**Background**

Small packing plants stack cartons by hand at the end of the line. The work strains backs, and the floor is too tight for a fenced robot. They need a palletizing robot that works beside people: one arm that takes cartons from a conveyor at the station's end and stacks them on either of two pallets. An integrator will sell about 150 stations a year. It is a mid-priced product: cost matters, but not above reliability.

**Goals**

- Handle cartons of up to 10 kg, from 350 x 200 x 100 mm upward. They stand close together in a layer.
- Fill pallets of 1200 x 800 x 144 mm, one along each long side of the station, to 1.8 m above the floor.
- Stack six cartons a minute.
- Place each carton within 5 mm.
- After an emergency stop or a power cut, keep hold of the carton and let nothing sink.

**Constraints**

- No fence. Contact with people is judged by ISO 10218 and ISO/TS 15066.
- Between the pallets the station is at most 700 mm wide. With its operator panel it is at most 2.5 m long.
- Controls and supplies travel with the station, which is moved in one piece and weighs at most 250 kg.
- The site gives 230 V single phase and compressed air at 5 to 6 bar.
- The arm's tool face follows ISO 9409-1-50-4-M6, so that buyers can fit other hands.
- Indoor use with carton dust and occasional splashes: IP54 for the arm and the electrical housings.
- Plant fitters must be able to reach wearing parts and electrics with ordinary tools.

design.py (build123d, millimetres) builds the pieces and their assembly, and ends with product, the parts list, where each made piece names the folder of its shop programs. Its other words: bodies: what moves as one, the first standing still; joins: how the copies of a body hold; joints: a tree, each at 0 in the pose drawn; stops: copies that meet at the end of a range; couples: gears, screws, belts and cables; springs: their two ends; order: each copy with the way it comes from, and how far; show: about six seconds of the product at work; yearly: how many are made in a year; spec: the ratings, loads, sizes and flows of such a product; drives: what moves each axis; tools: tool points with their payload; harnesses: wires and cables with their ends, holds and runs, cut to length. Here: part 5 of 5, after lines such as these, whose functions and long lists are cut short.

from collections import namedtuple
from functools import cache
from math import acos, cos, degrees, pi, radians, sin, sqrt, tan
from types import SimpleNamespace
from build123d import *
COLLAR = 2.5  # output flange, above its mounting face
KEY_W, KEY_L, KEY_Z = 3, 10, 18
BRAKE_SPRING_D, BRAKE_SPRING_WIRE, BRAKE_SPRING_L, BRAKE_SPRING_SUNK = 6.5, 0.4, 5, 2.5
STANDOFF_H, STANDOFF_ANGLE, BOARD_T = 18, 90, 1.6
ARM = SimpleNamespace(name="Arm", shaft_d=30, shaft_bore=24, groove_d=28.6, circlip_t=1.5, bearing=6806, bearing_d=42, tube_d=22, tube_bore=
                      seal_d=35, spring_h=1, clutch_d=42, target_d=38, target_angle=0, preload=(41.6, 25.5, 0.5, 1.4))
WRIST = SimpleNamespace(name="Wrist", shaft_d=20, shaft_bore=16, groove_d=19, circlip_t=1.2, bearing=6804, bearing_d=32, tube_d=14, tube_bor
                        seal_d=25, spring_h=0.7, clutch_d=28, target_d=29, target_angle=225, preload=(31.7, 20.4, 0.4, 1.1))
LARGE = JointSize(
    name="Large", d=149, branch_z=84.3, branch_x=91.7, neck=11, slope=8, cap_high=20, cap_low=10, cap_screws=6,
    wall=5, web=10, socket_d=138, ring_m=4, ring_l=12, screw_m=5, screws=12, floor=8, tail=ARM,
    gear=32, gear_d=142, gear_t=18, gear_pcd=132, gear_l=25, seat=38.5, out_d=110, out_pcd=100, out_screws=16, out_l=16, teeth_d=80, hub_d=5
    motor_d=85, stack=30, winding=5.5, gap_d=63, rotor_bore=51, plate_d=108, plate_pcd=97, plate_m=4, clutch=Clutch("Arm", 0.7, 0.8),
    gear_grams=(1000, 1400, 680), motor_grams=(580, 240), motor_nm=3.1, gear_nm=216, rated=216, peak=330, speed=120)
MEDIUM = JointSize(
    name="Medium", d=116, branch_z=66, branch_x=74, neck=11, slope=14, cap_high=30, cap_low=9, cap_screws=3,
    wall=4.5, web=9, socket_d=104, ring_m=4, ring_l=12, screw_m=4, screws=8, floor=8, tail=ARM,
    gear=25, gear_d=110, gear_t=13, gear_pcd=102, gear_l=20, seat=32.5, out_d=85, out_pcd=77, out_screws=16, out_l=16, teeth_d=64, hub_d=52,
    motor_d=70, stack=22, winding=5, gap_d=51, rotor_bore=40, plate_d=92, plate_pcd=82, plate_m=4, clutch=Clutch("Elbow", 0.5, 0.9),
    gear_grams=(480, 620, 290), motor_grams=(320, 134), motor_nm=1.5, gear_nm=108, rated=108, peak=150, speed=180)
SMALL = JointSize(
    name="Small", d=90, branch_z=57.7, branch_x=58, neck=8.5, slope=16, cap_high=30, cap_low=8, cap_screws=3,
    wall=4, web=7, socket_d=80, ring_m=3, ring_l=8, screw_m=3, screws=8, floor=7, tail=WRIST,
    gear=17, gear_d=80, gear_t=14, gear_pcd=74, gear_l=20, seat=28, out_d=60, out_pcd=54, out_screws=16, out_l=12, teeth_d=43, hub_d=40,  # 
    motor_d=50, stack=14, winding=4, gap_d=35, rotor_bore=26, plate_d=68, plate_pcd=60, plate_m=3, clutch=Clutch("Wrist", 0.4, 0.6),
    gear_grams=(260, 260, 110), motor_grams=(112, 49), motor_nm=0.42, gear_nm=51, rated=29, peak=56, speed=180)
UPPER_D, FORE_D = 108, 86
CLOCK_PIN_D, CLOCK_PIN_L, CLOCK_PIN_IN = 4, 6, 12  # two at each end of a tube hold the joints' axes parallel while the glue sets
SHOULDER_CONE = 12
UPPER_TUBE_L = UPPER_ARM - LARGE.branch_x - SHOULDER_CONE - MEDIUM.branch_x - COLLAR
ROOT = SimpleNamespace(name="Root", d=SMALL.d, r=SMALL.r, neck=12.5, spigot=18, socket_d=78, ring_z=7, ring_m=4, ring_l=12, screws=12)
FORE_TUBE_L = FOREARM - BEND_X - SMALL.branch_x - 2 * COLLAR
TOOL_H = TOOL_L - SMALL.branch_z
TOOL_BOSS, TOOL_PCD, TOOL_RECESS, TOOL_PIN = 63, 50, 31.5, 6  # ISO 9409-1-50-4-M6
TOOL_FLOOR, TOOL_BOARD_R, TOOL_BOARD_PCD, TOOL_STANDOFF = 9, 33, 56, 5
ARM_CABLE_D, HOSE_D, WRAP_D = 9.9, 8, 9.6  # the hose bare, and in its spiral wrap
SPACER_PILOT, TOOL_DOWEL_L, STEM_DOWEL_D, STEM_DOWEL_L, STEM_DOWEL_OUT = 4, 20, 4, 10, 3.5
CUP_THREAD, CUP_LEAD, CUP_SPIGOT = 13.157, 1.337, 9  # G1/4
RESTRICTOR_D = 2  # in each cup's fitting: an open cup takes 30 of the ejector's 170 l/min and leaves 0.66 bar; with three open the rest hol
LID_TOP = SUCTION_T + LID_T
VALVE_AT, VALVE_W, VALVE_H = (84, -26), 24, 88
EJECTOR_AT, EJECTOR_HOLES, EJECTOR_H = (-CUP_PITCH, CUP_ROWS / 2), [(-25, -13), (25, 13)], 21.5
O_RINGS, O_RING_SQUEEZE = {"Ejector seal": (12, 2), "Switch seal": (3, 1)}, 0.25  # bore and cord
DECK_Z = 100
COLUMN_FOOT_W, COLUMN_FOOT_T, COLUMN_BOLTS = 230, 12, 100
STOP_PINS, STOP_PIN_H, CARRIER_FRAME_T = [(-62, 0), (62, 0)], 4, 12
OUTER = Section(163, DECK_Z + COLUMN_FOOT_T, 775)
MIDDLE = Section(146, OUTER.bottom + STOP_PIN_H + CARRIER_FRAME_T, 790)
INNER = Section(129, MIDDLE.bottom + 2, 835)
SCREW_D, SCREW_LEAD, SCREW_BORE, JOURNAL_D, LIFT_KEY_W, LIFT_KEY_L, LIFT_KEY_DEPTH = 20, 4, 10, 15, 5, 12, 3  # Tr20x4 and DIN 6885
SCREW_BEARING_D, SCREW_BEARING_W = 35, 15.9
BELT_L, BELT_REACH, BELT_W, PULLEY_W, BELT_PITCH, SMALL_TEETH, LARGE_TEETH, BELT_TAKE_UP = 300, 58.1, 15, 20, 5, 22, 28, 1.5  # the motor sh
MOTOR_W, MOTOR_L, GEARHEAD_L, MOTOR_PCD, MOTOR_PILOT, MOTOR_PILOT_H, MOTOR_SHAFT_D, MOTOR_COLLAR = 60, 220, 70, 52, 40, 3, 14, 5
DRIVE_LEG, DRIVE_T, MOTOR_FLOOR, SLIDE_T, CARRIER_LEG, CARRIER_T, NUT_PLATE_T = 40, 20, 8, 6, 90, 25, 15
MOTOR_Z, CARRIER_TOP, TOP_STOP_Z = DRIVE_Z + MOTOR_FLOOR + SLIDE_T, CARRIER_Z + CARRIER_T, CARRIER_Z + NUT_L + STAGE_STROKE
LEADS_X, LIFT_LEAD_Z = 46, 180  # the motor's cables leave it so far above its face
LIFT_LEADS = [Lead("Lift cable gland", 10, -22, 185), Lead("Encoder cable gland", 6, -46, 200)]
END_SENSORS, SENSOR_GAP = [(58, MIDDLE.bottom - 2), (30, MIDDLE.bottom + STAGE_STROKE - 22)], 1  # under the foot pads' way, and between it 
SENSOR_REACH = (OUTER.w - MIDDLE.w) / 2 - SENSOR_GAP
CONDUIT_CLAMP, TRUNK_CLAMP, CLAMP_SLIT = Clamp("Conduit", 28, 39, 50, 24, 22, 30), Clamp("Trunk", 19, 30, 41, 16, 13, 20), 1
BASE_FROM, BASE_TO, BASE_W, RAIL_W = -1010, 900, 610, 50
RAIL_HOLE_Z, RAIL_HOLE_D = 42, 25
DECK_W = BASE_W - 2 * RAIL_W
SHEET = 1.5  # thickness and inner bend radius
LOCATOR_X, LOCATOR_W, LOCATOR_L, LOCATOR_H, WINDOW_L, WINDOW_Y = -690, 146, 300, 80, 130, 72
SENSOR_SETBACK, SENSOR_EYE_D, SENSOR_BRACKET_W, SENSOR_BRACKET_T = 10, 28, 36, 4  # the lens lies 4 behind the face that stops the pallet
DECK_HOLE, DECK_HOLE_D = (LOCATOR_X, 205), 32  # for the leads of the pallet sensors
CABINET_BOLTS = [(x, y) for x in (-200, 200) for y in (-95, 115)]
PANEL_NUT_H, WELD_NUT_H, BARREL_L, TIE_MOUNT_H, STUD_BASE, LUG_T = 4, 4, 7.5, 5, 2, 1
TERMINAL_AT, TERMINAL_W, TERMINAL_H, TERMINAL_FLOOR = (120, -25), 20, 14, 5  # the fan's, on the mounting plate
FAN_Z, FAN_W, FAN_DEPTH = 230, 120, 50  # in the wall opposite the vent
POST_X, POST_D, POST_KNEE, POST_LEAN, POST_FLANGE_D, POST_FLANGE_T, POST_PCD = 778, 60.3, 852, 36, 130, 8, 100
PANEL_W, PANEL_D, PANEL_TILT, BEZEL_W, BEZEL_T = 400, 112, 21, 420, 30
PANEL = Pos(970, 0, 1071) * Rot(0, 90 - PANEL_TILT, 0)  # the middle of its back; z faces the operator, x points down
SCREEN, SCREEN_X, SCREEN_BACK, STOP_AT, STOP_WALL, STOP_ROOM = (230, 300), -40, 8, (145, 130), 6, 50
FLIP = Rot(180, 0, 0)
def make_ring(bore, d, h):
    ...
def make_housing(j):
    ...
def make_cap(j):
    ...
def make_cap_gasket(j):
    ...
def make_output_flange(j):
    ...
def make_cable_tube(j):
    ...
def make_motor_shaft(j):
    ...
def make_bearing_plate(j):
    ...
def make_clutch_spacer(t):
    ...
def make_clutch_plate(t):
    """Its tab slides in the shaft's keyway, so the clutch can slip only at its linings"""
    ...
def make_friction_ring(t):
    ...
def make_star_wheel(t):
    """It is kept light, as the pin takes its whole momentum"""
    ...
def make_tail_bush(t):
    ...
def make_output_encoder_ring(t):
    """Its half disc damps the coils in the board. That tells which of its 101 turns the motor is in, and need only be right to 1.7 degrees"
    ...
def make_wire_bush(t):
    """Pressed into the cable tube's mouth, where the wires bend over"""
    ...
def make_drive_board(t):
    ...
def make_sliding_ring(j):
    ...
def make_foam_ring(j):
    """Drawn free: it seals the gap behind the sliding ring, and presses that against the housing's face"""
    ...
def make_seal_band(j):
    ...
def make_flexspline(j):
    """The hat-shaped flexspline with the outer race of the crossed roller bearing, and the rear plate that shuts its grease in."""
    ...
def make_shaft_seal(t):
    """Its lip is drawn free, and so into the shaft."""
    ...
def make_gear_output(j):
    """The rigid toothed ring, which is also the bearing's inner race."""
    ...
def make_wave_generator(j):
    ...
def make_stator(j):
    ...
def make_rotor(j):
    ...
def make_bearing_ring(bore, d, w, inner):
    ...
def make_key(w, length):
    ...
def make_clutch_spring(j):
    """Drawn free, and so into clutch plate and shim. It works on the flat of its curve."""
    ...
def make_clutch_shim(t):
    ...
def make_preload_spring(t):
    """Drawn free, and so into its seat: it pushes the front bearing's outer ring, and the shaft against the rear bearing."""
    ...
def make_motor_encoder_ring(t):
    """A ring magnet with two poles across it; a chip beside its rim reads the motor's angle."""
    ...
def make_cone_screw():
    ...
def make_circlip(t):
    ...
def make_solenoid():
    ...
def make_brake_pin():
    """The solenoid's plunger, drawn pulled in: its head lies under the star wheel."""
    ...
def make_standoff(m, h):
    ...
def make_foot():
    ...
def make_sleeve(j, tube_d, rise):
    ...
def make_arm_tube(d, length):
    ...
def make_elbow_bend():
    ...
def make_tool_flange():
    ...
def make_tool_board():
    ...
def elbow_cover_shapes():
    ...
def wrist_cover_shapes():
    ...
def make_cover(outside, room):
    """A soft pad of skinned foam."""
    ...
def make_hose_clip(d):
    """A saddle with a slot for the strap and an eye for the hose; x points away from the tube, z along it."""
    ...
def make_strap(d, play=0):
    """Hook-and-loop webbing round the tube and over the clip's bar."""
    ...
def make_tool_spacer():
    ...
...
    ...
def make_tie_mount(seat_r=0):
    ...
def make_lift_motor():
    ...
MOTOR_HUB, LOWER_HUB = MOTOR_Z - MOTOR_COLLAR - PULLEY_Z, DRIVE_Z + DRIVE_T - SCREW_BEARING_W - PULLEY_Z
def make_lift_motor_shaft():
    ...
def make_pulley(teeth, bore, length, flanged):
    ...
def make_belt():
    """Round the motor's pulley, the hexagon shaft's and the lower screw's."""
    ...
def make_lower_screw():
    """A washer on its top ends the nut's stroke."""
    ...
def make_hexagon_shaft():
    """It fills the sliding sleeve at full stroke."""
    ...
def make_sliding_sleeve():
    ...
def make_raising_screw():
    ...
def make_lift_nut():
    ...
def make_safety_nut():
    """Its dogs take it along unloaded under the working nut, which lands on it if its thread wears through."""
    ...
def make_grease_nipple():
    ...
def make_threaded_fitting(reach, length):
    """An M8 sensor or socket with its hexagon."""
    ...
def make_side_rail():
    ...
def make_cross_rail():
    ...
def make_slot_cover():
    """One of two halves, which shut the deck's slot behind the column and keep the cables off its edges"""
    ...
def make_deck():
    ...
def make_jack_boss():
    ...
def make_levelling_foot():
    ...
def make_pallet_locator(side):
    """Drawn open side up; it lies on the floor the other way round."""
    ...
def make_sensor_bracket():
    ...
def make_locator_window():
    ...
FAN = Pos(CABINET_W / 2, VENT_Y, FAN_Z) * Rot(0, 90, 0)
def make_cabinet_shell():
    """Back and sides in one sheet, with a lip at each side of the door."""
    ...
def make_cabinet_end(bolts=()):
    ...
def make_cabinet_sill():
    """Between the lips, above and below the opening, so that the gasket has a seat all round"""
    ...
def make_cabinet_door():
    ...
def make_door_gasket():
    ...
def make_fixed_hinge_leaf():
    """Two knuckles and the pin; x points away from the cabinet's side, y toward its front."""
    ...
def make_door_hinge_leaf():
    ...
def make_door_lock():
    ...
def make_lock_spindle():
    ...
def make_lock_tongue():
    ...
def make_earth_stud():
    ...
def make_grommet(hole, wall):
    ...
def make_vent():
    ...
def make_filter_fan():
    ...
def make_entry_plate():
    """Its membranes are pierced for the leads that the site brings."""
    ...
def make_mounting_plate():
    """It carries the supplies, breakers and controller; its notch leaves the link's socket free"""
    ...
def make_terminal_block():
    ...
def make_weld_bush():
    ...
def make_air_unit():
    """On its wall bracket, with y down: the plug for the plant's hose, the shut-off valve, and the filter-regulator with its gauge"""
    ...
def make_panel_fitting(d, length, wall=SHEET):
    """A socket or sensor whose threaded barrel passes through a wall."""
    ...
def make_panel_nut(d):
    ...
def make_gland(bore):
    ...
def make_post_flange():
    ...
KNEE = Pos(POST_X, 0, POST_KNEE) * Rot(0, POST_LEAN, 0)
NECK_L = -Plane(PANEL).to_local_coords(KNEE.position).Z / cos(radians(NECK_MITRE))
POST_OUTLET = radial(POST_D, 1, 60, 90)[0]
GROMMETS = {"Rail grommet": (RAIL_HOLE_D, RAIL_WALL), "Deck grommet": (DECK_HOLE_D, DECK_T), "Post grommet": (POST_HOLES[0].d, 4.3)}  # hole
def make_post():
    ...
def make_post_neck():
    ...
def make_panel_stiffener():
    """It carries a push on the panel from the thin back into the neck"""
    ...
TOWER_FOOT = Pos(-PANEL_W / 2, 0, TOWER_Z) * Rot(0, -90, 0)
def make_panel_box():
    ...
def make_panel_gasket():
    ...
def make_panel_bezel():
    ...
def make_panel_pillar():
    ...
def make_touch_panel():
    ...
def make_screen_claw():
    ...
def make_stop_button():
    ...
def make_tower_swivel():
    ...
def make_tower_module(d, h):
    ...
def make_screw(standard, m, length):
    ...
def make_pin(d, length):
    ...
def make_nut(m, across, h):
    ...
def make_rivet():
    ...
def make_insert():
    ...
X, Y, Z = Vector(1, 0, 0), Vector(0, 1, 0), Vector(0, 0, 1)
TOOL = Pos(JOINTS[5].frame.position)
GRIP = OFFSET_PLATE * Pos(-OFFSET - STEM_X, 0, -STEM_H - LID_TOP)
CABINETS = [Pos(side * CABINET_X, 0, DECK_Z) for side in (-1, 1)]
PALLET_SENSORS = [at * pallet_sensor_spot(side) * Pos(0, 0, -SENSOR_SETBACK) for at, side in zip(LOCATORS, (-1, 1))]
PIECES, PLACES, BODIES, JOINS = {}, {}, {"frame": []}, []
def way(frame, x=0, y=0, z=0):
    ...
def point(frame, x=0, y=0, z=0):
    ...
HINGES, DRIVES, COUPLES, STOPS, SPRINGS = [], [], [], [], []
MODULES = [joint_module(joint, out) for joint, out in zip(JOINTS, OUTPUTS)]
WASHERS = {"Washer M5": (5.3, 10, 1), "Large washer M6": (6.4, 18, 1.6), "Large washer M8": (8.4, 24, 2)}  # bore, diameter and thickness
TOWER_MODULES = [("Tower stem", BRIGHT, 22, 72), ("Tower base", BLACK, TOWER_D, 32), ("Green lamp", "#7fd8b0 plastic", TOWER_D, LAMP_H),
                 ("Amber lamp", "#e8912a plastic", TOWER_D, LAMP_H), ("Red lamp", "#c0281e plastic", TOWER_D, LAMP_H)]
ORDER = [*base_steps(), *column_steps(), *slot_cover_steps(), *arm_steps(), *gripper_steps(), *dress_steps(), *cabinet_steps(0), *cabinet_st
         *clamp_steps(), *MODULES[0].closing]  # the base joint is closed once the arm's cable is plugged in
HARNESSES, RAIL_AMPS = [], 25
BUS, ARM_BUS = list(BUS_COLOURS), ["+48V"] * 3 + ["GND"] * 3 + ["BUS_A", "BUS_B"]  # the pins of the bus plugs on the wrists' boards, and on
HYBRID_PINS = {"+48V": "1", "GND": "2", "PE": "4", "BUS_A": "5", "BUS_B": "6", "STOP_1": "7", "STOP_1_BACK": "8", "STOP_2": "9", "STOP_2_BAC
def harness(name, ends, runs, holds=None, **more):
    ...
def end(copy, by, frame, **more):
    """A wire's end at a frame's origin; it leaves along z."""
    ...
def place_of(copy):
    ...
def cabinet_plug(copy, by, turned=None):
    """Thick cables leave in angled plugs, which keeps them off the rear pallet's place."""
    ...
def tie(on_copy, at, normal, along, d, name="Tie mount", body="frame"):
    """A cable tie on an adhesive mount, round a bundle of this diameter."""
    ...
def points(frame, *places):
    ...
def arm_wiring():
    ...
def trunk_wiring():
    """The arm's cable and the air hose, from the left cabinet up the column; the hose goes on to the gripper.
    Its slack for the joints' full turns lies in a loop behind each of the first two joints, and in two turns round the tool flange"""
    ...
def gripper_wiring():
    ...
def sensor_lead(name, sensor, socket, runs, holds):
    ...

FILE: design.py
def frame_wiring():
    for n, (side, at) in enumerate(zip((-1, 1), PALLET_SENSORS), 1):
        through = [[LOCATOR_X, side * y, RAIL_HOLE_Z] for y in (BASE_W / 2 + 10, DECK_W / 2 - 10)]
        sensor_lead(f"Pallet sensor {n}", end(f"Pallet sensor-{n}", "lead", at * Pos(0, 0, -SENSOR_BRACKET_T - BARREL_L) * FLIP), f"M12 socket-{n}",
                    [["s", (725, 330)[n - 1], *through, *[[DECK_HOLE[0], DECK_HOLE[1] + 6 * side, z] for z in (DECK_Z - 20, DECK_Z + 5)], [-665, 205 + 20 * n, 122], "t", 165 + 42 * n, [-590, 255 + 12 * n, 115], [-590 + 40 * n, 255 + 12 * n, 150], "c"]],
                    {"t": tie("Deck-1", (-635, 195 + 23 * n, DECK_Z), Z, X, 4)})
    for n, (x, z) in enumerate(END_SENSORS, 1):
        sensor_lead(f"End sensor {n}", end(f"End sensor-{n}", "lead", rear_spot(x, z) * Pos(0, 0, 22)), f"M12 socket-{n + 3}",
                    [["s", (150, 525)[n - 1], [x + 10 * n - 10, 160, z + 40 - 40 * n], [65, 195 + 23 * n, 120], "t", 195 + 40 * n, [200, 250 + 15 * n, 115], [210 + 40 * n, 250 + 15 * n, 150], "c"]],
                    {"t": tie("Deck-1", (110, 195 + 23 * n, DECK_Z), Z, X, 4)})

    power = [*[(net, f"{colour} 1.5 mm2", 10) for net, colour in zip("UVW", ("brown", "black", "grey"))], ("PE", "green-yellow 1.5 mm2", 0), ("BRAKE", "red 0.5 mm2", 0.3), ("BRAKE_0V", "blue 0.5 mm2", 0.3)]
    encoder = [(net, colour, 0.1) for net, colour in zip(("+5V", "ENC_0V", "A+", "A-", "B+", "B-", "Z+", "Z-"), COLOURS)]
    leads = [("Lift motor", "6x1.5 screened servo cable, orange", power, cabinet_plug("Hybrid socket-3", "M23 12", -X), 490, 160),
             ("Lift encoder", "8x0.14 screened cable, twisted pairs, green", encoder, cabinet_plug("Screened socket-2", "M12 8", -X), 650, 205)]
    for (name, kind, cores, socket, length, z), (by, d, down, up) in zip(leads, LIFT_LEADS):  # they hang from the motor, and foot and glands are threaded onto them
        harness(name, {"m": end("Lift motor-1", "lead", Pos(LEADS_X, down, MOTOR_Z + LIFT_LEAD_Z) * FLIP), "c": {**socket, "after": socket["on"]}},
                [["m", MOTOR_Z + LIFT_LEAD_Z - DECK_Z + 14, "gland", length, [LEADS_X, (down + up) / 2, 2 * d], [LEADS_X, up, DECK_Z - 10], [LEADS_X, up, DECK_Z + 10], [LEADS_X + 60, up + 10, z], "c"]],
                {"gland": {"by": f"{by}-1", "at": [LEADS_X, down, DECK_Z - 14], "along": list(-Z), "after": f"{by}-1"}}, after="@lift motor",
                cables=[{"kind": kind, "d": d, "from": "m", "to": "c", "cores": [[net, str(n), str(n), colour, amps] for n, (net, colour, amps) in enumerate(cores, 1)]}])

    face, post = PANEL * Pos(0, 0, PANEL_D + BEZEL_T), Pos(POST_X, 0, DECK_Z + POST_FLANGE_T)
    screen = face * Pos(SCREEN_X, 0, -BEZEL_T - 8) * FLIP
    panel = [*[(net, f"screen.{n}") for n, net in enumerate(("+24V", "0V"), 1)], *[(net, f"stop.{n}") for n, net in enumerate(("STOP_1", "STOP_1_BACK", "STOP_2", "STOP_2_BACK"), 1)],
             *[(net, f"tower.{n}") for n, net in enumerate(("GREEN", "AMBER", "RED", "LAMP_0V"), 1)]]
    harness("Panel", {"c": cabinet_plug("M23 socket-1", "M23 12", X), "net": cabinet_plug("M12 socket-6", "M12 4"), "screen": end("Touch panel-1", "pluggable 3.81 2", screen * Pos(-40, 80)),
                      "lan": end("Touch panel-1", "RJ45", screen * Pos(-60, -80)), "stop": end("Stop button-1", "ferrule", face * Pos(*STOP_AT, -BEZEL_T - 25) * FLIP, pitch=4),
                      "tower": end("Tower swivel-1", "lead", PANEL * TOWER_FOOT * Pos(0, 0, -10) * FLIP, pitch=2)},
            [{"via": ["c", 255, [735, 225, 125], "t"], "cover": "sleeve"}, ["net", 405, [510, 272, 140], [720, 262, 112], "t"],
             {"via": ["t", 1220, point(post * POST_OUTLET), point(post, z=150), point(KNEE), "y"], "cover": "sleeve"},
             ["y", 180, "screen"], ["y", 180, "lan"], {"via": ["y", 320, "stop"], "cover": "sleeve"}, ["y", 175, "tower"]],
            {"t": tie("Deck-1", (POST_X, 170, DECK_Z), Z, -Y, 10), "y": {"at": point(KNEE, z=NECK_L + 20), "along": way(KNEE, z=1)}}, after="Panel pillar-1",
            wires=[[net, f"c.{n}", to, f"AWG22 {colour}", 1 if n < 3 else 0.1] for n, ((net, to), colour) in enumerate(zip(panel, COLOURS), 1)],
            cables=[{"kind": "Cat5 patch cable", "d": 5, "from": "net", "to": "lan"}])

def cabinet_wiring():
    def lug(n):
        at = place_of(f"Earth stud-{n}")
        return {"on": f"Earth stud-{n}", "by": "ring M6", "at": point(at, z=STUD_BASE), "out": way(at, x=1), "row": way(at, z=1)}

    earth = [["PE", "a.1", "b.1", "2.5 mm2 flex green-yellow"]]
    for k, (name, socket, side) in enumerate((("Left", "Mains socket-1", 1), ("Right", "Hybrid socket-4", -1))):
        harness(f"{name} cabinet earth", {"a": end(socket, "lead", place_of(socket) * Pos(0, 0, -SHEET - BARREL_L) * FLIP), "b": lug(3 * k + 1)}, [["a", (150, 290)[k], "b"]], after=socket, wires=earth)
        harness(f"{name} door earth", {"a": lug(3 * k + 2), "b": lug(3 * k + 3)}, [["a", 390, *points(CABINETS[k], (-100 * side, -95, 25), (-10 * side, -110, 90), (-130 * side, -135, 160)), "b"]], wires=earth)
        fan = end(f"Filter fan-{k + 1}", "lead", CABINETS[k] * FAN * Pos(-45, FAN_W / 2, 10 - FAN_DEPTH) * Rot(-90, 0, 0), pitch=2)
        supply = end(f"Terminal block-{k + 1}", "ferrule", place_of(f"Terminal block-{k + 1}") * Pos(TERMINAL_W / 2, 0, TERMINAL_H / 2) * Rot(0, 90, 0), pitch=10)
        harness(f"{name} fan", {"a": fan, "b": supply}, [["a", 125, "b"]], after=supply["on"], wires=[["+24V", "a.1", "b.1", "AWG22 red", 0.2], ["0V", "a.2", "b.2", "AWG22 black", 0.2]])
    amps = {"+48V": 10, "GND": 10, "+24V": 2, "0V": 2}
    cores = [[net, HYBRID_PINS[net], HYBRID_PINS[net], colour + " 1.5 mm2" * (net in BUS[:2]), amps.get(net, 0.1)] for net, colour in zip([net for net in HYBRID_PINS if net != "PE"], COLOURS)]
    harness("Link", {"a": cabinet_plug("Hybrid socket-2", "M23 12", X), "b": cabinet_plug("Hybrid socket-4", "M23 12", -X)}, [["a", 440, "t", 475, "b"]], {"t": tie("Deck-1", (-20, 243, DECK_Z), Z, X, 10.2)},
            cables=[{"kind": "12x0.5 screened hybrid cable, grey", "d": 10.2, "from": "a", "to": "b", "cores": [*cores, ["PE", HYBRID_PINS["PE"], HYBRID_PINS["PE"], "green-yellow 1.5 mm2", 0]]}])


COLOURS = ["red", "blue", "green", "black", "brown", "grey", "orange", "white", "yellow", "violet"]
VALVE = GRIP * Pos(*VALVE_AT, LID_TOP)
arm_wiring()
trunk_wiring()
gripper_wiring()
frame_wiring()
cabinet_wiring()


def copies(name, piece):
    return [place * piece for place in PLACES[name]]


def screws(name):
    kind, size = PIECES[name]["bought"].split(" M")
    return copies(name, make_screw(kind, *map(int, size.split("x"))))


if __name__ == "__main__":
    assembly = Compound(children=[
        *copies("Large housing", make_housing(LARGE)),  # Large housing
        *copies("Large stator", make_stator(LARGE)),  # Large stator
        *copies("Large flexspline", make_flexspline(LARGE)),  # Large flexspline
        *copies("Large gear output", make_gear_output(LARGE)),  # Large gear output
        *copies("Large wave generator", make_wave_generator(LARGE)),  # Large wave generator
        *copies("Large output flange", make_output_flange(LARGE)),  # Large output flange
        *copies("Large cable tube", make_cable_tube(LARGE)),  # Large cable tube
        *copies("Large motor shaft", make_motor_shaft(LARGE)),  # Large motor shaft
        *copies("Large rotor", make_rotor(LARGE)),  # Large rotor
        *copies("Parallel key", make_key(KEY_W, KEY_L)),  # Parallel key
        *copies("Bearing 6806 inner ring", make_bearing_ring(30, 42, 7, inner=True)),  # Bearing 6806 inner ring
        *copies("Bearing 6806 outer ring", make_bearing_ring(30, 42, 7, inner=False)),  # Bearing 6806 outer ring
        *copies("Arm preload spring", make_preload_spring(ARM)),  # Arm preload spring
        *copies("Large bearing plate", make_bearing_plate(LARGE)),  # Large bearing plate
        *copies("Arm tail bush", make_tail_bush(ARM)),  # Arm tail bush
        *copies("Arm clutch spacer", make_clutch_spacer(ARM)),  # Arm clutch spacer
        *copies("Arm clutch plate", make_clutch_plate(ARM)),  # Arm clutch plate
        *copies("Arm friction ring", make_friction_ring(ARM)),  # Arm friction ring
        *copies("Arm star wheel", make_star_wheel(ARM)),  # Arm star wheel
        *copies("Arm clutch spring", make_clutch_spring(LARGE)),  # Arm clutch spring
        *copies("Arm clutch shim", make_clutch_shim(ARM)),  # Arm clutch shim
        *copies("Arm shaft seal", make_shaft_seal(ARM)),  # Arm shaft seal
        *copies("Circlip 30", make_circlip(ARM)),  # Circlip 30
        *copies("Arm motor encoder ring", make_motor_encoder_ring(ARM)),  # Arm motor encoder ring
        *copies("Standoff M3x18", make_standoff(3, STANDOFF_H)),  # Standoff M3x18
        *copies("Brake spring", make_ring(BRAKE_SPRING_D - 2 * BRAKE_SPRING_WIRE, BRAKE_SPRING_D, BRAKE_SPRING_L)),  # Brake spring
        *copies("Arm drive board", make_drive_board(ARM)),  # Arm drive board
        *copies("Brake solenoid", make_solenoid()),  # Brake solenoid
        *copies("Brake pin", make_brake_pin()),  # Brake pin
        *copies("Arm output encoder ring", make_output_encoder_ring(ARM)),  # Arm output encoder ring
        *copies("Arm wire bush", make_wire_bush(ARM)),  # Arm wire bush
        *copies("Cone screw", make_cone_screw()),  # Cone screw
        *copies("Large cap gasket", make_cap_gasket(LARGE)),  # Large cap gasket
        *copies("Large cap", make_cap(LARGE)),  # Large cap
        *copies("Large sliding ring", make_sliding_ring(LARGE)),  # Large sliding ring
        *copies("Large foam ring", make_foam_ring(LARGE)),  # Large foam ring
        *copies("Medium housing", make_housing(MEDIUM)),  # Medium housing
        *copies("Medium stator", make_stator(MEDIUM)),  # Medium stator
        *copies("Medium flexspline", make_flexspline(MEDIUM)),  # Medium flexspline
        *copies("Medium gear output", make_gear_output(MEDIUM)),  # Medium gear output
        *copies("Medium wave generator", make_wave_generator(MEDIUM)),  # Medium wave generator
        *copies("Medium output flange", make_output_flange(MEDIUM)),  # Medium output flange
        *copies("Medium cable tube", make_cable_tube(MEDIUM)),  # Medium cable tube
        *copies("Medium motor shaft", make_motor_shaft(MEDIUM)),  # Medium motor shaft
        *copies("Medium rotor", make_rotor(MEDIUM)),  # Medium rotor
        *copies("Medium bearing plate", make_bearing_plate(MEDIUM)),  # Medium bearing plate
        *copies("Elbow clutch spring", make_clutch_spring(MEDIUM)),  # Elbow clutch spring
        *copies("Medium cap gasket", make_cap_gasket(MEDIUM)),  # Medium cap gasket
        *copies("Medium cap", make_cap(MEDIUM)),  # Medium cap
        *copies("Medium sliding ring", make_sliding_ring(MEDIUM)),  # Medium sliding ring
        *copies("Medium foam ring", make_foam_ring(MEDIUM)),  # Medium foam ring
        *copies("Small housing", make_housing(SMALL)),  # Small housing
        *copies("Small stator", make_stator(SMALL)),  # Small stator
        *copies("Small flexspline", make_flexspline(SMALL)),  # Small flexspline
        *copies("Small gear output", make_gear_output(SMALL)),  # Small gear output
        *copies("Small wave generator", make_wave_generator(SMALL)),  # Small wave generator
        *copies("Small output flange", make_output_flange(SMALL)),  # Small output flange
        *copies("Small cable tube", make_cable_tube(SMALL)),  # Small cable tube
        *copies("Small motor shaft", make_motor_shaft(SMALL)),  # Small motor shaft
        *copies("Small rotor", make_rotor(SMALL)),  # Small rotor
        *copies("Bearing 6804 inner ring", make_bearing_ring(20, 32, 7, inner=True)),  # Bearing 6804 inner ring
        *copies("Bearing 6804 outer ring", make_bearing_ring(20, 32, 7, inner=False)),  # Bearing 6804 outer ring
        *copies("Wrist preload spring", make_preload_spring(WRIST)),  # Wrist preload spring
        *copies("Small bearing plate", make_bearing_plate(SMALL)),  # Small bearing plate
        *copies("Wrist tail bush", make_tail_bush(WRIST)),  # Wrist tail bush
        *copies("Wrist clutch spacer", make_clutch_spacer(WRIST)),  # Wrist clutch spacer
        *copies("Wrist clutch plate", make_clutch_plate(WRIST)),  # Wrist clutch plate
        *copies("Wrist friction ring", make_friction_ring(WRIST)),  # Wrist friction ring
        *copies("Wrist star wheel", make_star_wheel(WRIST)),  # Wrist star wheel
        *copies("Wrist clutch spring", make_clutch_spring(SMALL)),  # Wrist clutch spring
        *copies("Wrist clutch shim", make_clutch_shim(WRIST)),  # Wrist clutch shim
        *copies("Wrist shaft seal", make_shaft_seal(WRIST)),  # Wrist shaft seal
        *copies("Circlip 20", make_circlip(WRIST)),  # Circlip 20
        *copies("Wrist motor encoder ring", make_motor_encoder_ring(WRIST)),  # Wrist motor encoder ring
        *copies("Wrist drive board", make_drive_board(WRIST)),  # Wrist drive board
        *copies("Wrist output encoder ring", make_output_encoder_ring(WRIST)),  # Wrist output encoder ring
        *copies("Wrist wire bush", make_wire_bush(WRIST)),  # Wrist wire bush
        *copies("Small cap gasket", make_cap_gasket(SMALL)),  # Small cap gasket
        *copies("Small cap", make_cap(SMALL)),  # Small cap
        *copies("Small sliding ring", make_sliding_ring(SMALL)),  # Small sliding ring
        *copies("Small foam ring", make_foam_ring(SMALL)),  # Small foam ring
        *copies("Deck", make_deck()),  # Deck
        *copies("Cross rail", make_cross_rail()),  # Cross rail
        *copies("Side rail", make_side_rail()),  # Side rail
        *copies("Jack boss", make_jack_boss()),  # Jack boss
        *copies("Levelling foot", make_levelling_foot()),  # Levelling foot
        *copies("Front pallet locator", make_pallet_locator(-1)),  # Front pallet locator
        *copies("Rear pallet locator", make_pallet_locator(1)),  # Rear pallet locator
        *copies("Rail grommet", make_grommet(*GROMMETS["Rail grommet"])),  # Rail grommet
        *copies("Deck grommet", make_grommet(*GROMMETS["Deck grommet"])),  # Deck grommet
        *copies("Locator window", make_locator_window()),  # Locator window
        *copies("Rivet", make_rivet()),  # Rivet
        *copies("Sensor bracket", make_sensor_bracket()),  # Sensor bracket
        *copies("Pallet sensor", make_panel_fitting(18, 6, SENSOR_BRACKET_T)),  # Pallet sensor
        *copies("Panel nut M18", make_panel_nut(18)),  # Panel nut M18
        *copies("Outer section", make_section(OUTER)),  # Outer section
        *copies("Middle section", make_section(MIDDLE)),  # Middle section
        *copies("Inner section", make_section(INNER)),  # Inner section
        *copies("Drive plate", make_drive_plate()),  # Drive plate
        *copies("Lift motor", make_lift_motor()),  # Lift motor
        *copies("Lift motor shaft", make_lift_motor_shaft()),  # Lift motor shaft
        *copies("Lower screw", make_lower_screw()),  # Lower screw
        *copies("Lower nut", make_lift_nut()),  # Lower nut
        *copies("Lower safety nut", make_safety_nut()),  # Lower safety nut
        *copies("Grease nipple", make_grease_nipple()),  # Grease nipple
        *copies("Hexagon shaft", make_hexagon_shaft()),  # Hexagon shaft
        *copies("Sliding sleeve", make_sliding_sleeve()),  # Sliding sleeve
        *copies("Motor slide", make_motor_slide()),  # Motor slide
        *copies("Carrier plate", make_carrier_plate()),  # Carrier plate
        *copies("Carrier frame", make_carrier_frame()),  # Carrier frame
        *copies("Standoff M6x40", make_standoff(6, DRIVE_LEG)),  # Standoff M6x40
        *copies("Standoff M6x90", make_standoff(6, CARRIER_LEG)),  # Standoff M6x90
        *copies("Lift key", make_key(LIFT_KEY_W, LIFT_KEY_L)),  # Lift key
        *copies("Washer M5", make_ring(*WASHERS["Washer M5"])),  # Washer M5
        *copies("Large washer M6", make_ring(*WASHERS["Large washer M6"])),  # Large washer M6
        *copies("Large washer M8", make_ring(*WASHERS["Large washer M8"])),  # Large washer M8
        *copies("Raising screw", make_raising_screw()),  # Raising screw
        *copies("Raising nut", make_lift_nut()),  # Raising nut
        *copies("Raising safety nut", make_safety_nut()),  # Raising safety nut
        *copies("Bearing 3202 inner ring", make_bearing_ring(JOURNAL_D, SCREW_BEARING_D, SCREW_BEARING_W, inner=True)),  # Bearing 3202 inner ring
        *copies("Bearing 3202 outer ring", make_bearing_ring(JOURNAL_D, SCREW_BEARING_D, SCREW_BEARING_W, inner=False)),  # Bearing 3202 outer ring
        *copies("Lift belt", make_belt()),  # Lift belt
        *copies("Screw pulley", make_pulley(LARGE_TEETH, JOURNAL_D, LOWER_HUB, flanged=False)),  # Screw pulley
        *copies("Motor pulley", make_pulley(SMALL_TEETH, MOTOR_SHAFT_D, MOTOR_HUB, flanged=True)),  # Motor pulley
        *copies("Nut plate", make_nut_plate()),  # Nut plate
        *copies("Hatch cover", make_hatch_cover()),  # Hatch cover
        *copies("Slot cover", make_slot_cover()),  # Slot cover
        *copies("Pad adjuster", make_pad_adjuster()),  # Pad adjuster
        *copies("Pad shim", make_pad_shim()),  # Pad shim
        *copies("Guide pad", make_guide_pad()),  # Guide pad
        *copies("Column foot", make_column_foot()),  # Column foot
        *copies("Stop pin", make_pin(8, COLUMN_FOOT_T + STOP_PIN_H)),  # Stop pin
        *copies("Lift cable gland", make_gland(10.2)),  # Lift cable gland
        *copies("Encoder cable gland", make_gland(6.2)),  # Encoder cable gland
        *copies("Outer wiper", make_wiper(OUTER, MIDDLE)),  # Outer wiper
        *copies("Wiper sleeve", make_wiper_sleeve()),  # Wiper sleeve
        *copies("Middle wiper", make_wiper(MIDDLE, INNER)),  # Middle wiper
        *copies("Arm adapter", make_arm_adapter()),  # Arm adapter
        *copies("Top plate", make_top_plate()),  # Top plate
        *copies("Cable hanger", make_cable_hanger()),  # Cable hanger
        *copies("End sensor", make_threaded_fitting(SENSOR_REACH, 22)),  # End sensor
        *copies("Foot dowel", make_pin(8, 20)),  # Foot dowel
        *copies("Conduit bracket", make_conduit_bracket()),  # Conduit bracket
        *copies("Conduit clamp cap", make_clamp_cap(CONDUIT_CLAMP)),  # Conduit clamp cap
        *copies("Trunk clamp cap", make_clamp_cap(TRUNK_CLAMP)),  # Trunk clamp cap
        *copies("Tool flange", make_tool_flange()),  # Tool flange
        *copies("Tool socket", make_threaded_fitting(5, 12)),  # Tool socket
        *copies("Standoff M3x5", make_standoff(3, TOOL_STANDOFF)),  # Standoff M3x5
        *copies("Tool board", make_tool_board()),  # Tool board
        *copies("Hose guide", make_hose_guide()),  # Hose guide
        *copies("Foot", make_foot()),  # Foot
        *copies("Arm cable gland", make_gland(ARM_CABLE_D + 0.2)),  # Arm cable gland
        *copies("Large seal band", make_seal_band(LARGE)),  # Large seal band
        *copies("Upper arm tube", make_arm_tube(UPPER_D, UPPER_TUBE_L)),  # Upper arm tube
        *copies("Shoulder sleeve", make_sleeve(LARGE, UPPER_D, SHOULDER_CONE)),  # Shoulder sleeve
        *copies("Elbow sleeve", make_sleeve(MEDIUM, UPPER_D, COLLAR)),  # Elbow sleeve
        *copies("Clocking pin", make_pin(CLOCK_PIN_D, CLOCK_PIN_L)),  # Clocking pin
        *copies("Medium seal band", make_seal_band(MEDIUM)),  # Medium seal band
        *copies("Elbow bend", make_elbow_bend()),  # Elbow bend
        *copies("Forearm tube", make_arm_tube(FORE_D, FORE_TUBE_L)),  # Forearm tube
        *copies("Root sleeve", make_sleeve(ROOT, FORE_D, COLLAR)),  # Root sleeve
        *copies("Root seal band", make_seal_band(ROOT)),  # Root seal band
        *copies("Forearm sleeve", make_sleeve(SMALL, FORE_D, COLLAR)),  # Forearm sleeve
        *copies("Small seal band", make_seal_band(SMALL)),  # Small seal band
        *copies("Elbow cover", make_cover(*elbow_cover_shapes())),  # Elbow cover
        *copies("Wrist cover", make_cover(*wrist_cover_shapes())),  # Wrist cover
        *copies("Upper arm hose clip", make_hose_clip(UPPER_D)),  # Upper arm hose clip
        *copies("Upper arm strap", make_strap(UPPER_D)),  # Upper arm strap
        *copies("Forearm hose clip", make_hose_clip(FORE_D)),  # Forearm hose clip
        *copies("Forearm strap", make_strap(FORE_D)),  # Forearm strap
        *copies("Gripper shell", make_gripper_shell()),  # Gripper shell
        *copies("Shell plug", make_shell_plug()),  # Shell plug
        *copies("Tool spacer", make_tool_spacer()),  # Tool spacer
        *copies("Tool dowel", make_pin(TOOL_PIN, TOOL_DOWEL_L)),  # Tool dowel
        *copies("Suction plate", make_suction_plate()),  # Suction plate
        *copies("Channel gasket", make_channel_gasket()),  # Channel gasket
        *copies("Channel lid", make_channel_lid()),  # Channel lid
        *copies("Gripper stem", make_gripper_stem()),  # Gripper stem
        *copies("Stem dowel", make_pin(STEM_DOWEL_D, STEM_DOWEL_L)),  # Stem dowel
        *copies("Stem washer", make_stem_washer()),  # Stem washer
        *copies("Ejector seal", make_o_ring(*O_RINGS["Ejector seal"])),  # Ejector seal
        *copies("Switch seal", make_o_ring(*O_RINGS["Switch seal"])),  # Switch seal
        *copies("Ejector", make_ejector()),  # Ejector
        *copies("Valve body", make_valve_body()),  # Valve body
        *copies("Valve coil", make_valve_coil()),  # Valve coil
        *copies("Insert", make_insert()),  # Insert
        *copies("Exhaust cap", make_exhaust_cap()),  # Exhaust cap
        *copies("Bumper", make_bumper()),  # Bumper
        *copies("Suction cup", make_suction_cup()),  # Suction cup
        *copies("Offset plate", make_offset_plate()),  # Offset plate
        *copies("Cabinet shell", make_cabinet_shell()),  # Cabinet shell
        *copies("Cabinet floor", make_cabinet_end(CABINET_BOLTS)),  # Cabinet floor
        *copies("Cabinet roof", make_cabinet_end()),  # Cabinet roof
        *copies("Cabinet sill", make_cabinet_sill()),  # Cabinet sill
        *copies("Cabinet door", make_cabinet_door()),  # Cabinet door
        *copies("Earth stud", make_earth_stud()),  # Earth stud
        *copies("Earth nut", make_nut(6, 10, 5.2)),  # Earth nut
        *copies("Fixed hinge leaf", make_fixed_hinge_leaf()),  # Fixed hinge leaf
        *copies("Door hinge leaf", make_door_hinge_leaf()),  # Door hinge leaf
        *copies("Lock spindle", make_lock_spindle()),  # Lock spindle
        *copies("Door lock", make_door_lock()),  # Door lock
        *copies("Panel nut M22", make_panel_nut(22)),  # Panel nut M22
        *copies("Lock tongue", make_lock_tongue()),  # Lock tongue
        *copies("Door gasket", make_door_gasket()),  # Door gasket
        *copies("Vent", make_vent()),  # Vent
        *copies("Filter fan", make_filter_fan()),  # Filter fan
        *copies("Entry plate", make_entry_plate()),  # Entry plate
        *copies("Weld nut", make_nut(5, 10, WELD_NUT_H)),  # Weld nut
        *copies("Weld bush", make_weld_bush()),  # Weld bush
        *copies("Mounting plate", make_mounting_plate()),  # Mounting plate
        *copies("Terminal block", make_terminal_block()),  # Terminal block
        *copies("Air service unit", make_air_unit()),  # Air service unit
        *copies("Mains socket", make_panel_fitting(20, 22)),  # Mains socket
        *copies("Hybrid socket", make_panel_fitting(20, 22)),  # Hybrid socket
        *copies("Screened socket", make_panel_fitting(12, 14)),  # Screened socket
        *copies("M23 socket", make_panel_fitting(20, 22)),  # M23 socket
        *copies("Panel nut M20", make_panel_nut(20)),  # Panel nut M20
        *copies("M12 socket", make_panel_fitting(12, 14)),  # M12 socket
        *copies("Panel nut M12", make_panel_nut(12)),  # Panel nut M12
        *copies("Post flange", make_post_flange()),  # Post flange
        *copies("Post", make_post()),  # Post
        *copies("Post neck", make_post_neck()),  # Post neck
        *copies("Panel box", make_panel_box()),  # Panel box
        *copies("Panel stiffener", make_panel_stiffener()),  # Panel stiffener
        *copies("Panel pillar", make_panel_pillar()),  # Panel pillar
        *copies("Panel bezel", make_panel_bezel()),  # Panel bezel
        *copies("Panel gasket", make_panel_gasket()),  # Panel gasket
        *copies("Touch panel", make_touch_panel()),  # Touch panel
        *copies("Screen claw", make_screen_claw()),  # Screen claw
        *copies("Tower stem", make_tower_module(*TOWER_MODULES[0][2:])),  # Tower stem
        *copies("Tower base", make_tower_module(*TOWER_MODULES[1][2:])),  # Tower base
        *copies("Green lamp", make_tower_module(*TOWER_MODULES[2][2:])),  # Green lamp
        *copies("Amber lamp", make_tower_module(*TOWER_MODULES[3][2:])),  # Amber lamp
        *copies("Red lamp", make_tower_module(*TOWER_MODULES[4][2:])),  # Red lamp
        *copies("Post grommet", make_grommet(*GROMMETS["Post grommet"])),  # Post grommet
        *copies("Tower swivel", make_tower_swivel()),  # Tower swivel
        *copies("Stop button", make_stop_button()),  # Stop button
        *copies("Tie mount", make_tie_mount()),  # Tie mount
        *copies("Saddle tie mount", make_tie_mount(LARGE.r)),  # Saddle tie mount
        *screws("Button screw M3x10"),  # Button screw M3x10
        *screws("Button screw M4x8"),  # Button screw M4x8
        *screws("Button screw M5x10"),  # Button screw M5x10
        *screws("Button screw M5x16"),  # Button screw M5x16
        *screws("Button screw M5x40"),  # Button screw M5x40
        *screws("Button screw M6x16"),  # Button screw M6x16
        *screws("Button screw M6x25"),  # Button screw M6x25
        *screws("Cap screw M2x6"),  # Cap screw M2x6
        *screws("Cap screw M3x12"),  # Cap screw M3x12
        *screws("Cap screw M3x20"),  # Cap screw M3x20
        *screws("Cap screw M3x25"),  # Cap screw M3x25
        *screws("Cap screw M3x5"),  # Cap screw M3x5
        *screws("Cap screw M3x8"),  # Cap screw M3x8
        *screws("Cap screw M4x10"),  # Cap screw M4x10
        *screws("Cap screw M4x16"),  # Cap screw M4x16
        *screws("Cap screw M4x20"),  # Cap screw M4x20
        *screws("Cap screw M4x25"),  # Cap screw M4x25
        *screws("Cap screw M4x30"),  # Cap screw M4x30
        *screws("Cap screw M4x35"),  # Cap screw M4x35
        *screws("Cap screw M4x8"),  # Cap screw M4x8
        *screws("Cap screw M5x12"),  # Cap screw M5x12
        *screws("Cap screw M5x16"),  # Cap screw M5x16
        *screws("Cap screw M5x25"),  # Cap screw M5x25
        *screws("Cap screw M5x30"),  # Cap screw M5x30
        *screws("Cap screw M6x10"),  # Cap screw M6x10
        *screws("Cap screw M6x12"),  # Cap screw M6x12
        *screws("Cap screw M6x16"),  # Cap screw M6x16
        *screws("Cap screw M6x20"),  # Cap screw M6x20
        *screws("Cap screw M6x25"),  # Cap screw M6x25
        *screws("Cap screw M8x16"),  # Cap screw M8x16
        *screws("Cap screw M8x20"),  # Cap screw M8x20
        *screws("Countersunk screw M3x8"),  # Countersunk screw M3x8
        *screws("Countersunk screw M4x12"),  # Countersunk screw M4x12
        *screws("Countersunk screw M5x12"),  # Countersunk screw M5x12
        *screws("Countersunk screw M5x20"),  # Countersunk screw M5x20
        *screws("Countersunk screw M6x25"),  # Countersunk screw M6x25
        *screws("Countersunk screw M6x30"),  # Countersunk screw M6x30
        *screws("Countersunk screw M8x30"),  # Countersunk screw M8x30
        *screws("Set screw M4x6"),  # Set screw M4x6
        *screws("Set screw M5x8"),  # Set screw M5x8
        *screws("Set screw M5x20"),  # Set screw M5x20
    ])

product = {
    "name": "Collaborative palletizing robot on a lifting column",
    "yearly": 150,
    "pieces": PIECES,
    "bodies": BODIES,
    "joins": JOINS,
    "joints": HINGES,
    "stops": STOPS,
    "couples": COUPLES,
    "springs": SPRINGS,
    "drives": DRIVES,
    "tools": [{"on": "Tool flange-1", "at": point(TOOL, z=-TOOL_H), "payload_kg": 10}],
    "harnesses": HARNESSES,
    "order": ORDER,
    "show": [{"move": {"shoulder": 18, "wrist 1": 18}, "seconds": 0.7},
             {"move": {"base": -95, "shoulder": 28, "elbow": -6, "wrist 1": 22, "wrist 3": 90}, "seconds": 1.3},
             {"move": {"shoulder": 9, "elbow": 10, "wrist 1": 19, "wrist 2": 8}, "seconds": 0.6},
             {"move": {"shoulder": 25, "elbow": 0, "wrist 1": 25, "wrist 2": 0}, "seconds": 0.6},
             {"move": {"base": 0, "wrist 3": 0}, "seconds": 1.3},
             {"move": {"shoulder": 0, "wrist 1": 0}, "seconds": 0.8},
             {"move": {"lift": 220, "shoulder": 35, "elbow": -25, "wrist 1": 10}, "seconds": 7.5, "steady": True}],
    "spec": {"grams": 192000,
             "flows": [{"of": "air", "bar": 0.8, "in": point(GRIP, *CUPS[-1], z), "out": point(GRIP, *EJECTOR_AT, LID_TOP + 6), "bore": bore} for z, bore in ((2, RESTRICTOR_D), (CUP_SPIGOT + 2.5, 5))]},
}
